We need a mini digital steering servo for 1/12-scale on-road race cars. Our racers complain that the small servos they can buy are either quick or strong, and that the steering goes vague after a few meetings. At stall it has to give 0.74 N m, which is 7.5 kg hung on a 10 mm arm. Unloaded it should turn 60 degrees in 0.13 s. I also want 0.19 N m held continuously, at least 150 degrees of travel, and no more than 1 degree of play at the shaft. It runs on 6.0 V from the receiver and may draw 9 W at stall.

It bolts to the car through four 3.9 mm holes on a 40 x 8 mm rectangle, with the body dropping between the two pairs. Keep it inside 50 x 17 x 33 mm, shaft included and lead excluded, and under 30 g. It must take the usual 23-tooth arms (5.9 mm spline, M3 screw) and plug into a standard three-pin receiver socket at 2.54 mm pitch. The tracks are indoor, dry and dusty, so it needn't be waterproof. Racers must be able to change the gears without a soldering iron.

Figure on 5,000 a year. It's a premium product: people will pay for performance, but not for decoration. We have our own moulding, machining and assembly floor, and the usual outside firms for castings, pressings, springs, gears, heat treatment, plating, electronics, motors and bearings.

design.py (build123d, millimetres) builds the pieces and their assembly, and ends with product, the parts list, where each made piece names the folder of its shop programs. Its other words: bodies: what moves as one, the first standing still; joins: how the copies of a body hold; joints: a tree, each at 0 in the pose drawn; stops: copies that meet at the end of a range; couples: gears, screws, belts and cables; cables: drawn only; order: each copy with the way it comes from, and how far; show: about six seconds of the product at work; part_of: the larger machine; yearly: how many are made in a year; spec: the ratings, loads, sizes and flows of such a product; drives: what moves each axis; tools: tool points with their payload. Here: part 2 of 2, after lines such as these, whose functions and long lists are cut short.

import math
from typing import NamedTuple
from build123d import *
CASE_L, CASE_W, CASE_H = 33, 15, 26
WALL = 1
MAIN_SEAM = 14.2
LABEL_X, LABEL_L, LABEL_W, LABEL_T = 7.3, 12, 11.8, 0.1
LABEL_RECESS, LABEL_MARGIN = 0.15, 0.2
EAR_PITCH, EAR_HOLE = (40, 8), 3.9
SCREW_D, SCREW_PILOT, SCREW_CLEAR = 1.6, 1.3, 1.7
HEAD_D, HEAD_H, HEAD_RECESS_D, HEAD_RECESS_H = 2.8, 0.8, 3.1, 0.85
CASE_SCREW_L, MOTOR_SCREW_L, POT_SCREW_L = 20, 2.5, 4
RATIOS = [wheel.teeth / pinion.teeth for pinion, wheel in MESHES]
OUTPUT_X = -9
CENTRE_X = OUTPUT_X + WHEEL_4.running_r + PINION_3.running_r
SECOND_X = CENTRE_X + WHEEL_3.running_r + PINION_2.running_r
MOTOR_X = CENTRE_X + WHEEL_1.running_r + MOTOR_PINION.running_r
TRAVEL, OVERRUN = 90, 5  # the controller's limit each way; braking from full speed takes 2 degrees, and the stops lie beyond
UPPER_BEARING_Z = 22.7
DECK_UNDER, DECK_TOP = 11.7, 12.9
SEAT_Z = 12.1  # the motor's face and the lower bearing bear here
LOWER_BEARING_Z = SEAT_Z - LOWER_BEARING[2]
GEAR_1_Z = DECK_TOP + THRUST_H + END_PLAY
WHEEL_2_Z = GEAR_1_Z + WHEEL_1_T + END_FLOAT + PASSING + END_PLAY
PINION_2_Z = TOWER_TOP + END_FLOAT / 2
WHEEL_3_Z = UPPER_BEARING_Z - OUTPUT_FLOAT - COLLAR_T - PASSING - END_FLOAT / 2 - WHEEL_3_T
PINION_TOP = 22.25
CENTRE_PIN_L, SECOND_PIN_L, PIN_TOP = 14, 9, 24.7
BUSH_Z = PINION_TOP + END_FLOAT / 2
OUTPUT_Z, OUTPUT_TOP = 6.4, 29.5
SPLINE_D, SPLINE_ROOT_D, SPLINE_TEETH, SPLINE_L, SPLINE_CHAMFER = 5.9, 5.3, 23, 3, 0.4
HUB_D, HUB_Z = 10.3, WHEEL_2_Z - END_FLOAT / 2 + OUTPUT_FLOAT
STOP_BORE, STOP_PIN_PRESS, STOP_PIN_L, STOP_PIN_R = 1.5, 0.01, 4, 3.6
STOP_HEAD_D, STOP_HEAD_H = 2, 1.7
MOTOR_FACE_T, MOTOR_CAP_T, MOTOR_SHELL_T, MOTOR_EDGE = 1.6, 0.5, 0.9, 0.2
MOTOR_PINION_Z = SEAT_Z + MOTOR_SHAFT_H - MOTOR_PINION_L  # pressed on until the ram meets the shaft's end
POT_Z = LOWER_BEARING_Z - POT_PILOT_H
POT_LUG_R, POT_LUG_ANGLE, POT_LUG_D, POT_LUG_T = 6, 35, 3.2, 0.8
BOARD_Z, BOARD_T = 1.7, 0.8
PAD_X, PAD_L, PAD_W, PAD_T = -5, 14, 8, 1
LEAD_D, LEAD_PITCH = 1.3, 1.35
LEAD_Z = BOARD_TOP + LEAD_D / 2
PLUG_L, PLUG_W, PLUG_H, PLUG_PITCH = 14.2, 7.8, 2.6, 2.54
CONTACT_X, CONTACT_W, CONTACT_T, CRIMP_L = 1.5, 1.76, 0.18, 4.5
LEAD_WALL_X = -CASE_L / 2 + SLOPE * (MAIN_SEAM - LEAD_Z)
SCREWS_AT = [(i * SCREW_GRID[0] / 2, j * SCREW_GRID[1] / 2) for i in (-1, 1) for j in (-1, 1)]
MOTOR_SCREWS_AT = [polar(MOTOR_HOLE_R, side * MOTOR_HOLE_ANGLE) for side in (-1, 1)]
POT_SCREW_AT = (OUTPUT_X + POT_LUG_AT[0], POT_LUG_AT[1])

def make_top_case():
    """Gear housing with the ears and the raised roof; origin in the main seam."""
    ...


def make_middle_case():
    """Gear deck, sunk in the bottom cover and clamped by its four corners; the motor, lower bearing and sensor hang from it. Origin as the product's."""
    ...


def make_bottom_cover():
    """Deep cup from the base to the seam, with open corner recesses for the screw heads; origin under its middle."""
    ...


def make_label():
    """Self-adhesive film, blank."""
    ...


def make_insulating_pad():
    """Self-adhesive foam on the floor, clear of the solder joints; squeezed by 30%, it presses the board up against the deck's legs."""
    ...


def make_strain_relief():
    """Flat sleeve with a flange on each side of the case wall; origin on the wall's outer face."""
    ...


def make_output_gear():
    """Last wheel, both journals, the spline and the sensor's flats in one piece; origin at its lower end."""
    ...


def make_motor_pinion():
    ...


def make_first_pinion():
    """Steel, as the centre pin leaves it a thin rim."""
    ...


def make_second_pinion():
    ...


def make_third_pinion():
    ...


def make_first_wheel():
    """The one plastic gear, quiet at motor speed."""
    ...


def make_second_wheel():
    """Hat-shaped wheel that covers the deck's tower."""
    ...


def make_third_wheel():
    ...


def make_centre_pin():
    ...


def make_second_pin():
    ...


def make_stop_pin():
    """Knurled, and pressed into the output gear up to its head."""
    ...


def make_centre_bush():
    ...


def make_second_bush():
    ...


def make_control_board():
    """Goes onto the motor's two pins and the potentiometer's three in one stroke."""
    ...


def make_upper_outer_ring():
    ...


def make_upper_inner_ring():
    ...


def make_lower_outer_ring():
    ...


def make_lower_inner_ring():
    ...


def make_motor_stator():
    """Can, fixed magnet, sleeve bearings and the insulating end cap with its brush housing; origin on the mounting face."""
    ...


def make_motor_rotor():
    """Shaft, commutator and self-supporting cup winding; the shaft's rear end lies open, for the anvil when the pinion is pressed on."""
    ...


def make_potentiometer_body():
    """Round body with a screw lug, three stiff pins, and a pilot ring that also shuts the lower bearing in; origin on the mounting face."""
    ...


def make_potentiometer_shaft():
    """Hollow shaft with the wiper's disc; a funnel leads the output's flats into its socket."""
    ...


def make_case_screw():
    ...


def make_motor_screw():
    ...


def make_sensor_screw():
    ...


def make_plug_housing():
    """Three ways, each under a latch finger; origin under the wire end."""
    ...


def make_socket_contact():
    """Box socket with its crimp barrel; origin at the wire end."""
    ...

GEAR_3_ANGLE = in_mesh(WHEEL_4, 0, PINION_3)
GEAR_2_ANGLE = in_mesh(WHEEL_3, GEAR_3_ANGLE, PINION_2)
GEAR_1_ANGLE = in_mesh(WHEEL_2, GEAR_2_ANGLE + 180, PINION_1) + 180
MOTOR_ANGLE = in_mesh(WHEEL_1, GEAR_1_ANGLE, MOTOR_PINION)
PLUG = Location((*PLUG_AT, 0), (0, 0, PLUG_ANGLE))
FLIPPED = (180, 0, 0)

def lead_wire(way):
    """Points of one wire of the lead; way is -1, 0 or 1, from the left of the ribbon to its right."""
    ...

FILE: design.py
if __name__ == "__main__":
    case_screw, motor_screw, contact = make_case_screw(), make_motor_screw(), make_socket_contact()
    assembly = Compound(children=[
        Location((0, 0, 0)) * make_middle_case(),  # Middle case-1
        Location((0, 0, MAIN_SEAM)) * make_top_case(),  # Top case-1
        Location((0, 0, 0)) * make_bottom_cover(),  # Bottom cover-1
        *[Location((x, y, HEAD_RECESS_H), FLIPPED) * case_screw for x, y in SCREWS_AT],  # Case screw
        Location((LABEL_X, 0, CASE_H - LABEL_RECESS)) * make_label(),  # Label-1
        Location((OUTPUT_X, 0, OUTPUT_Z)) * make_output_gear(),  # Output gear-1
        Location((OUTPUT_X - STOP_PIN_R, 0, HUB_Z - STOP_HEAD_H)) * make_stop_pin(),  # Stop pin-1
        Location((OUTPUT_X, 0, UPPER_BEARING_Z)) * make_upper_outer_ring(),  # Upper outer ring-1
        Location((OUTPUT_X, 0, UPPER_BEARING_Z)) * make_upper_inner_ring(),  # Upper inner ring-1
        Location((OUTPUT_X, 0, LOWER_BEARING_Z)) * make_lower_outer_ring(),  # Lower outer ring-1
        Location((OUTPUT_X, 0, LOWER_BEARING_Z)) * make_lower_inner_ring(),  # Lower inner ring-1
        Location((CENTRE_X, 0, GEAR_1_Z), (0, 0, GEAR_1_ANGLE)) * make_first_wheel(),  # First wheel-1
        Location((CENTRE_X, 0, GEAR_1_Z), (0, 0, GEAR_1_ANGLE)) * make_first_pinion(),  # First pinion-1
        Location((SECOND_X, 0, WHEEL_2_Z), (0, 0, GEAR_2_ANGLE)) * make_second_wheel(),  # Second wheel-1
        Location((SECOND_X, 0, PINION_2_Z), (0, 0, GEAR_2_ANGLE)) * make_second_pinion(),  # Second pinion-1
        Location((CENTRE_X, 0, WHEEL_3_Z), (0, 0, GEAR_3_ANGLE)) * make_third_wheel(),  # Third wheel-1
        Location((CENTRE_X, 0, PINION_TOP), (180, 0, -GEAR_3_ANGLE)) * make_third_pinion(),  # Third pinion-1
        Location((CENTRE_X, 0, PIN_TOP - CENTRE_PIN_L)) * make_centre_pin(),  # Centre pin-1
        Location((SECOND_X, 0, PIN_TOP - SECOND_PIN_L)) * make_second_pin(),  # Second pin-1
        Location((CENTRE_X, 0, BUSH_Z)) * make_centre_bush(),  # Centre bush-1
        Location((SECOND_X, 0, BUSH_Z)) * make_second_bush(),  # Second bush-1
        Location((MOTOR_X, 0, SEAT_Z)) * make_motor_stator(),  # Motor stator-1
        Location((MOTOR_X, 0, SEAT_Z)) * make_motor_rotor(),  # Motor rotor-1
        Location((MOTOR_X, 0, MOTOR_PINION_Z), (0, 0, MOTOR_ANGLE)) * make_motor_pinion(),  # Motor pinion-1
        *[Location((MOTOR_X + x, y, DECK_TOP)) * motor_screw for x, y in MOTOR_SCREWS_AT],  # Motor screw
        Location((OUTPUT_X, 0, POT_Z)) * make_potentiometer_body(),  # Potentiometer body-1
        Location((OUTPUT_X, 0, POT_Z)) * make_potentiometer_shaft(),  # Potentiometer shaft-1
        Location((*POT_SCREW_AT, POT_Z - POT_LUG_T), FLIPPED) * make_sensor_screw(),  # Sensor screw-1
        Location((0, 0, BOARD_Z)) * make_control_board(),  # Control board-1
        Location((PAD_X, 0, WALL)) * make_insulating_pad(),  # Insulating pad-1
        Location((LEAD_WALL_X, 0, LEAD_Z)) * make_strain_relief(),  # Strain relief-1
        PLUG * make_plug_housing(),  # Plug housing-1
        *[PLUG * Location((CONTACT_X, way * PLUG_PITCH, PLUG_H / 2)) * contact for way in (-1, 0, 1)],  # Socket contact
    ])

CASE_PLASTIC = {"material": "PBT-GF30", "finish": "#2c2d30 plastic"}
GEAR_ALLOY = {"material": "aluminium 7075-T6", "finish": "aluminium"}
PIN_STEEL = {"material": "bearing steel 100Cr6", "finish": "steel"}
BRASS = {"material": "brass C360", "finish": "brass"}
MOTOR = "coreless DC motor 12 x 11 over its brush housing, 6 V 1.5 A stalled, 19500 rpm, 4.3 mN m, magnet N48H, 360 turns"
POTENTIOMETER = "hollow-shaft rotary potentiometer 5 kOhm, 9 mm, 220 degrees"
UPPER = {"bought": "ball bearing MR106 6x10x2.5", "material": "steel", "finish": "steel"}
LOWER = {"bought": "ball bearing 693 3x8x3", "material": "steel", "finish": "steel"}
PLUG_UNIT = "receiver plug for 6 V supply and signal, 3 gold-plated crimp sockets at 2.54 mm, 3 A"
STALL_NM, RATED_NM, DEGREES_A_SECOND = 0.74, 0.19, 460
ARM_PULL = 74  # newtons on a 10 mm arm at stall
ABOVE, BELOW = [0, 0, 1], [0, 0, -1]


def bought_screw(name, length, pitch, more=""):
    return {"bought": f"precision cross pan head {name}x{length}{more}, JCIS 10-70", "material": "steel", "finish": "nickel steel",
            "threads": [{"male": True, "d": SCREW_D, "pitch": pitch, "from": [0, 0, 0], "to": [0, 0, -length]}]}


def hinge(name, x, z, **more):
    return {"name": name, "type": "hinge", "on": "case", "moves": name, "at": [x, 0, z], "axis": ABOVE, **more}


def put(copies, way, travel):
    return {"put": copies, "from": way, "travel": travel}


product = {
    "name": "Mini digital RC servo",
    "yearly": 5000,
    "part_of": "1/12-scale model racing car",
    "pieces": {
        "Top case": {"folder": "top_case", **CASE_PLASTIC},
        "Middle case": {"folder": "middle_case", **CASE_PLASTIC},
        "Bottom cover": {"folder": "bottom_cover", **CASE_PLASTIC},
        "Label": {"folder": "label", "material": "PET", "finish": "#b9b9bd plastic"},
        "Insulating pad": {"folder": "insulating_pad", "material": "foam", "finish": "grey foam"},
        "Strain relief": {"folder": "strain_relief", "material": "TPE", "finish": "black rubber"},
        "Output gear": {"folder": "output_gear", **GEAR_ALLOY},
        "First wheel": {"folder": "first_wheel", "material": "acetal (POM)", "finish": "white plastic"},
        "First pinion": {"folder": "first_pinion", "material": "alloy steel 42CrMo4", "finish": "steel"},
        "Second wheel": {"folder": "second_wheel", **GEAR_ALLOY},
        "Second pinion": {"folder": "second_pinion", **GEAR_ALLOY},
        "Third wheel": {"folder": "third_wheel", **GEAR_ALLOY},
        "Third pinion": {"folder": "third_pinion", **GEAR_ALLOY},
        "Motor pinion": {"folder": "motor_pinion", **BRASS},
        "Centre pin": {"folder": "centre_pin", **PIN_STEEL},
        "Second pin": {"folder": "second_pin", **PIN_STEEL},
        "Stop pin": {"folder": "stop_pin", **PIN_STEEL},
        "Centre bush": {"folder": "centre_bush", **BRASS},
        "Second bush": {"folder": "second_bush", **BRASS},
        "Control board": {"folder": "control_board", "material": "FR4", "finish": "green plastic"},
        "Upper outer ring": {**UPPER, "grams": 0.3},
        "Upper inner ring": {**UPPER, "grams": 0.3},
        "Lower outer ring": {**LOWER, "grams": 0.33},
        "Lower inner ring": {**LOWER, "grams": 0.27},
        "Motor stator": {"bought": MOTOR, "material": "steel", "finish": "nickel steel", "grams": 6.9,
                         "threads": [{"male": False, "d": SCREW_D, "pitch": 0.35, "from": [x, y, 0], "to": [x, y, -MOTOR_FACE_T]} for x, y in MOTOR_SCREWS_AT]},
        "Motor rotor": {"bought": MOTOR, "material": "copper", "finish": "copper", "grams": 1.0},
        "Potentiometer body": {"bought": POTENTIOMETER, "material": "PBT-GF30", "finish": "black plastic", "grams": 0.5},
        "Potentiometer shaft": {"bought": POTENTIOMETER, "material": "acetal (POM)", "finish": "white plastic", "grams": 0.1},
        "Case screw": bought_screw("tapping screw 1.6", CASE_SCREW_L, -0.5),
        "Sensor screw": bought_screw("tapping screw 1.6", POT_SCREW_L, -0.5),
        "Motor screw": bought_screw("screw M1.6", MOTOR_SCREW_L, 0.35, " with locking patch"),
        "Plug housing": {"bought": PLUG_UNIT, "material": "PA6", "finish": "#2c2d30 plastic", "grams": 0.2},
        "Socket contact": {"bought": PLUG_UNIT, "material": "phosphor bronze", "finish": "gold", "grams": 0.1},
    },
    "bodies": {
        "case": ["Middle case-1"],
        "output": ["Output gear-1", "Stop pin-1", "Upper inner ring-1", "Lower inner ring-1", "Potentiometer shaft-1"],
        "gear 3": ["Third wheel-1", "Third pinion-1"],
        "gear 2": ["Second wheel-1", "Second pinion-1"],
        "gear 1": ["First wheel-1", "First pinion-1"],
        "motor": ["Motor rotor-1", "Motor pinion-1"],
    },
    "joins": [
        ["First wheel-1", "First pinion-1", "press"],
        ["Second wheel-1", "Second pinion-1", "press"],
        ["Third wheel-1", "Third pinion-1", "press"],
        ["Motor pinion-1", "Motor rotor-1", "press"],
        ["Stop pin-1", "Output gear-1", "press"],
        ["Potentiometer shaft-1", "Output gear-1", "press"],
        ["Lower outer ring-1", "Middle case-1", "press"],
        ["Centre bush-1", "Top case-1", "press"],
        ["Second bush-1", "Top case-1", "press"],
        # The next three are light push fits that come out for repair; the closed case shuts each in both ways
        ["Upper outer ring-1", "Top case-1", "press"],
        ["Centre pin-1", "Middle case-1", "press"],
        ["Second pin-1", "Middle case-1", "press"],
        ["Control board-1", "Motor stator-1", "solder"],
        ["Control board-1", "Potentiometer body-1", "solder"],
        ["Label-1", "Top case-1", "glue"],
        ["Insulating pad-1", "Bottom cover-1", "glue"],
    ],
    "joints": [
        hinge("output", OUTPUT_X, UPPER_BEARING_Z, range=[-TRAVEL, TRAVEL]),
        hinge("gear 3", CENTRE_X, WHEEL_3_Z),
        hinge("gear 2", SECOND_X, WHEEL_3_Z),
        hinge("gear 1", CENTRE_X, GEAR_1_Z),
        hinge("motor", MOTOR_X, SEAT_Z),
    ],
    "stops": [{"joint": "output", "at": end, "between": ["Stop pin-1", "Middle case-1"]} for end in (-TRAVEL - OVERRUN, TRAVEL + OVERRUN)],
    "couples": [
        {"follows": "gear 3", "drive": "output", "ratio": -RATIOS[3], "between": ["Third pinion-1", "Output gear-1"]},
        {"follows": "gear 2", "drive": "gear 3", "ratio": -RATIOS[2], "between": ["Second pinion-1", "Third wheel-1"]},
        {"follows": "gear 1", "drive": "gear 2", "ratio": -RATIOS[1], "between": ["First pinion-1", "Second wheel-1"]},
        {"follows": "motor", "drive": "gear 1", "ratio": -RATIOS[0], "between": ["Motor pinion-1", "First wheel-1"]},
    ],
    # Behind the bridge the motor gets 1.47 A: 4.22 mN m x 249.9 x 70% = 0.74 N m stalled; 19,500 rpm / 249.9 = 0.13 s for 60 degrees
    "drives": [{"joint": "output", "by": ["Motor stator-1", "Motor rotor-1"], "rated": RATED_NM, "peak": STALL_NM, "speed": DEGREES_A_SECOND, "brake": False}],
    "tools": [{"on": "Output gear-1", "at": [OUTPUT_X, 0, OUTPUT_TOP], "payload_kg": 7.5}],
    # Rails: 6.0 V from the receiver, 1.5 A at stall, by the lead's middle wire to J1.2, back by J1.1 (26 AWG, 3 A sockets);
    #        3.3 V, 15 mA, from the regulator U2, for the controller U1 and the potentiometer.
    # Motor: transistor bridge Q1 to Q4, through its two terminals soldered into the board. U1 cuts a lasting stall to 26% drive, 0.38 A.
    # Potentiometer: U1's analogue input, by its three pins soldered into J2. Command pulse: the lead's third wire, J1.3, through R1 to U1.
    # There is no brake, fan or stop button: cutting the receiver's supply stops the drive.
    "cables": [{"d": LEAD_D, "finish": "black plastic", "through": lead_wire(way)} for way in (-1, 0, 1)],
    "order": [
        {"put": ["Middle case-1"]},
        put(["Lower outer ring-1", "Lower inner ring-1"], BELOW, 12),
        put(["Centre pin-1", "Second pin-1"], ABOVE, 12),
        {"group": "motor", "steps": [{"put": ["Motor stator-1", "Motor rotor-1"]}, put(["Motor pinion-1"], ABOVE, 3)]},
        put(["@motor"], BELOW, 16),
        put(["Motor screw-1", "Motor screw-2"], ABOVE, 14),
        {"group": "gear 1", "steps": [{"put": ["First pinion-1"]}, put(["First wheel-1"], BELOW, 3)]},
        put(["@gear 1"], ABOVE, 13),
        {"group": "gear 2", "steps": [{"put": ["Second wheel-1"]}, put(["Second pinion-1"], ABOVE, 4)]},
        put(["@gear 2"], ABOVE, 11),
        {"group": "output", "steps": [{"put": ["Output gear-1"]}, put(["Stop pin-1"], BELOW, 14)]},
        # One gripper holds each of these two; on the way down they find the centre pin, then the lower bearing, then gear 2's teeth
        {"group": "last mesh", "steps": [{"put": ["Third pinion-1"]}, put(["Third wheel-1"], ABOVE, 4), put(["@output"], [-1, 0, 0], 6)]},
        put(["@last mesh"], ABOVE, 19),
        {"group": "top", "steps": [{"put": ["Top case-1"]}, put(["Centre bush-1", "Second bush-1"], BELOW, 12), put(["Upper outer ring-1", "Upper inner ring-1"], BELOW, 12)]},
        put(["@top"], ABOVE, 17),
        # The deck's underside is open all round: flats and pins are in view as the sensor and the board go on
        put(["Potentiometer body-1", "Potentiometer shaft-1"], BELOW, 10),
        put(["Sensor screw-1"], BELOW, 14),
        # The lead comes crimped to its plug, and is threaded through the strain relief and soldered first: these three go in as one
        put(["Control board-1"], BELOW, 4),
        put(["Strain relief-1"], BELOW, 6),
        put(["Plug housing-1", *(f"Socket contact-{n}" for n in (1, 2, 3))], ABOVE, 10),
        {"group": "bottom", "steps": [{"put": ["Bottom cover-1"]}, put(["Insulating pad-1"], ABOVE, 15)]},
        put(["@bottom"], BELOW, 15),
        put([f"Case screw-{n}" for n in (1, 2, 3, 4)], BELOW, 20),
        put(["Label-1"], ABOVE, 5),
    ],
    "show": [
        {"move": {"output": 60}, "seconds": 1.2},
        {"move": {"output": -60}, "seconds": 1.6},
        {"move": {"output": 45}, "seconds": 1.4},
        {"move": {"output": -20}, "seconds": 1.1},
        {"move": {"output": 0}, "seconds": 0.5},
    ],
    "spec": {
        "grams": 26,
        "volts": 6,
        "watts": 9,
        "mates": [["Output gear-1", "M3"], ["Top case-1", f"holes {EAR_PITCH[0]}x{EAR_PITCH[1]}"]],
        "loads": [{"joint": "output", "newton_metres": STALL_NM}, {"on": "Output gear-1", "newtons": ARM_PULL, "way": [0, 1, 0], "at": [OUTPUT_X, 0, OUTPUT_TOP - SPLINE_L / 2]}],
    },
}
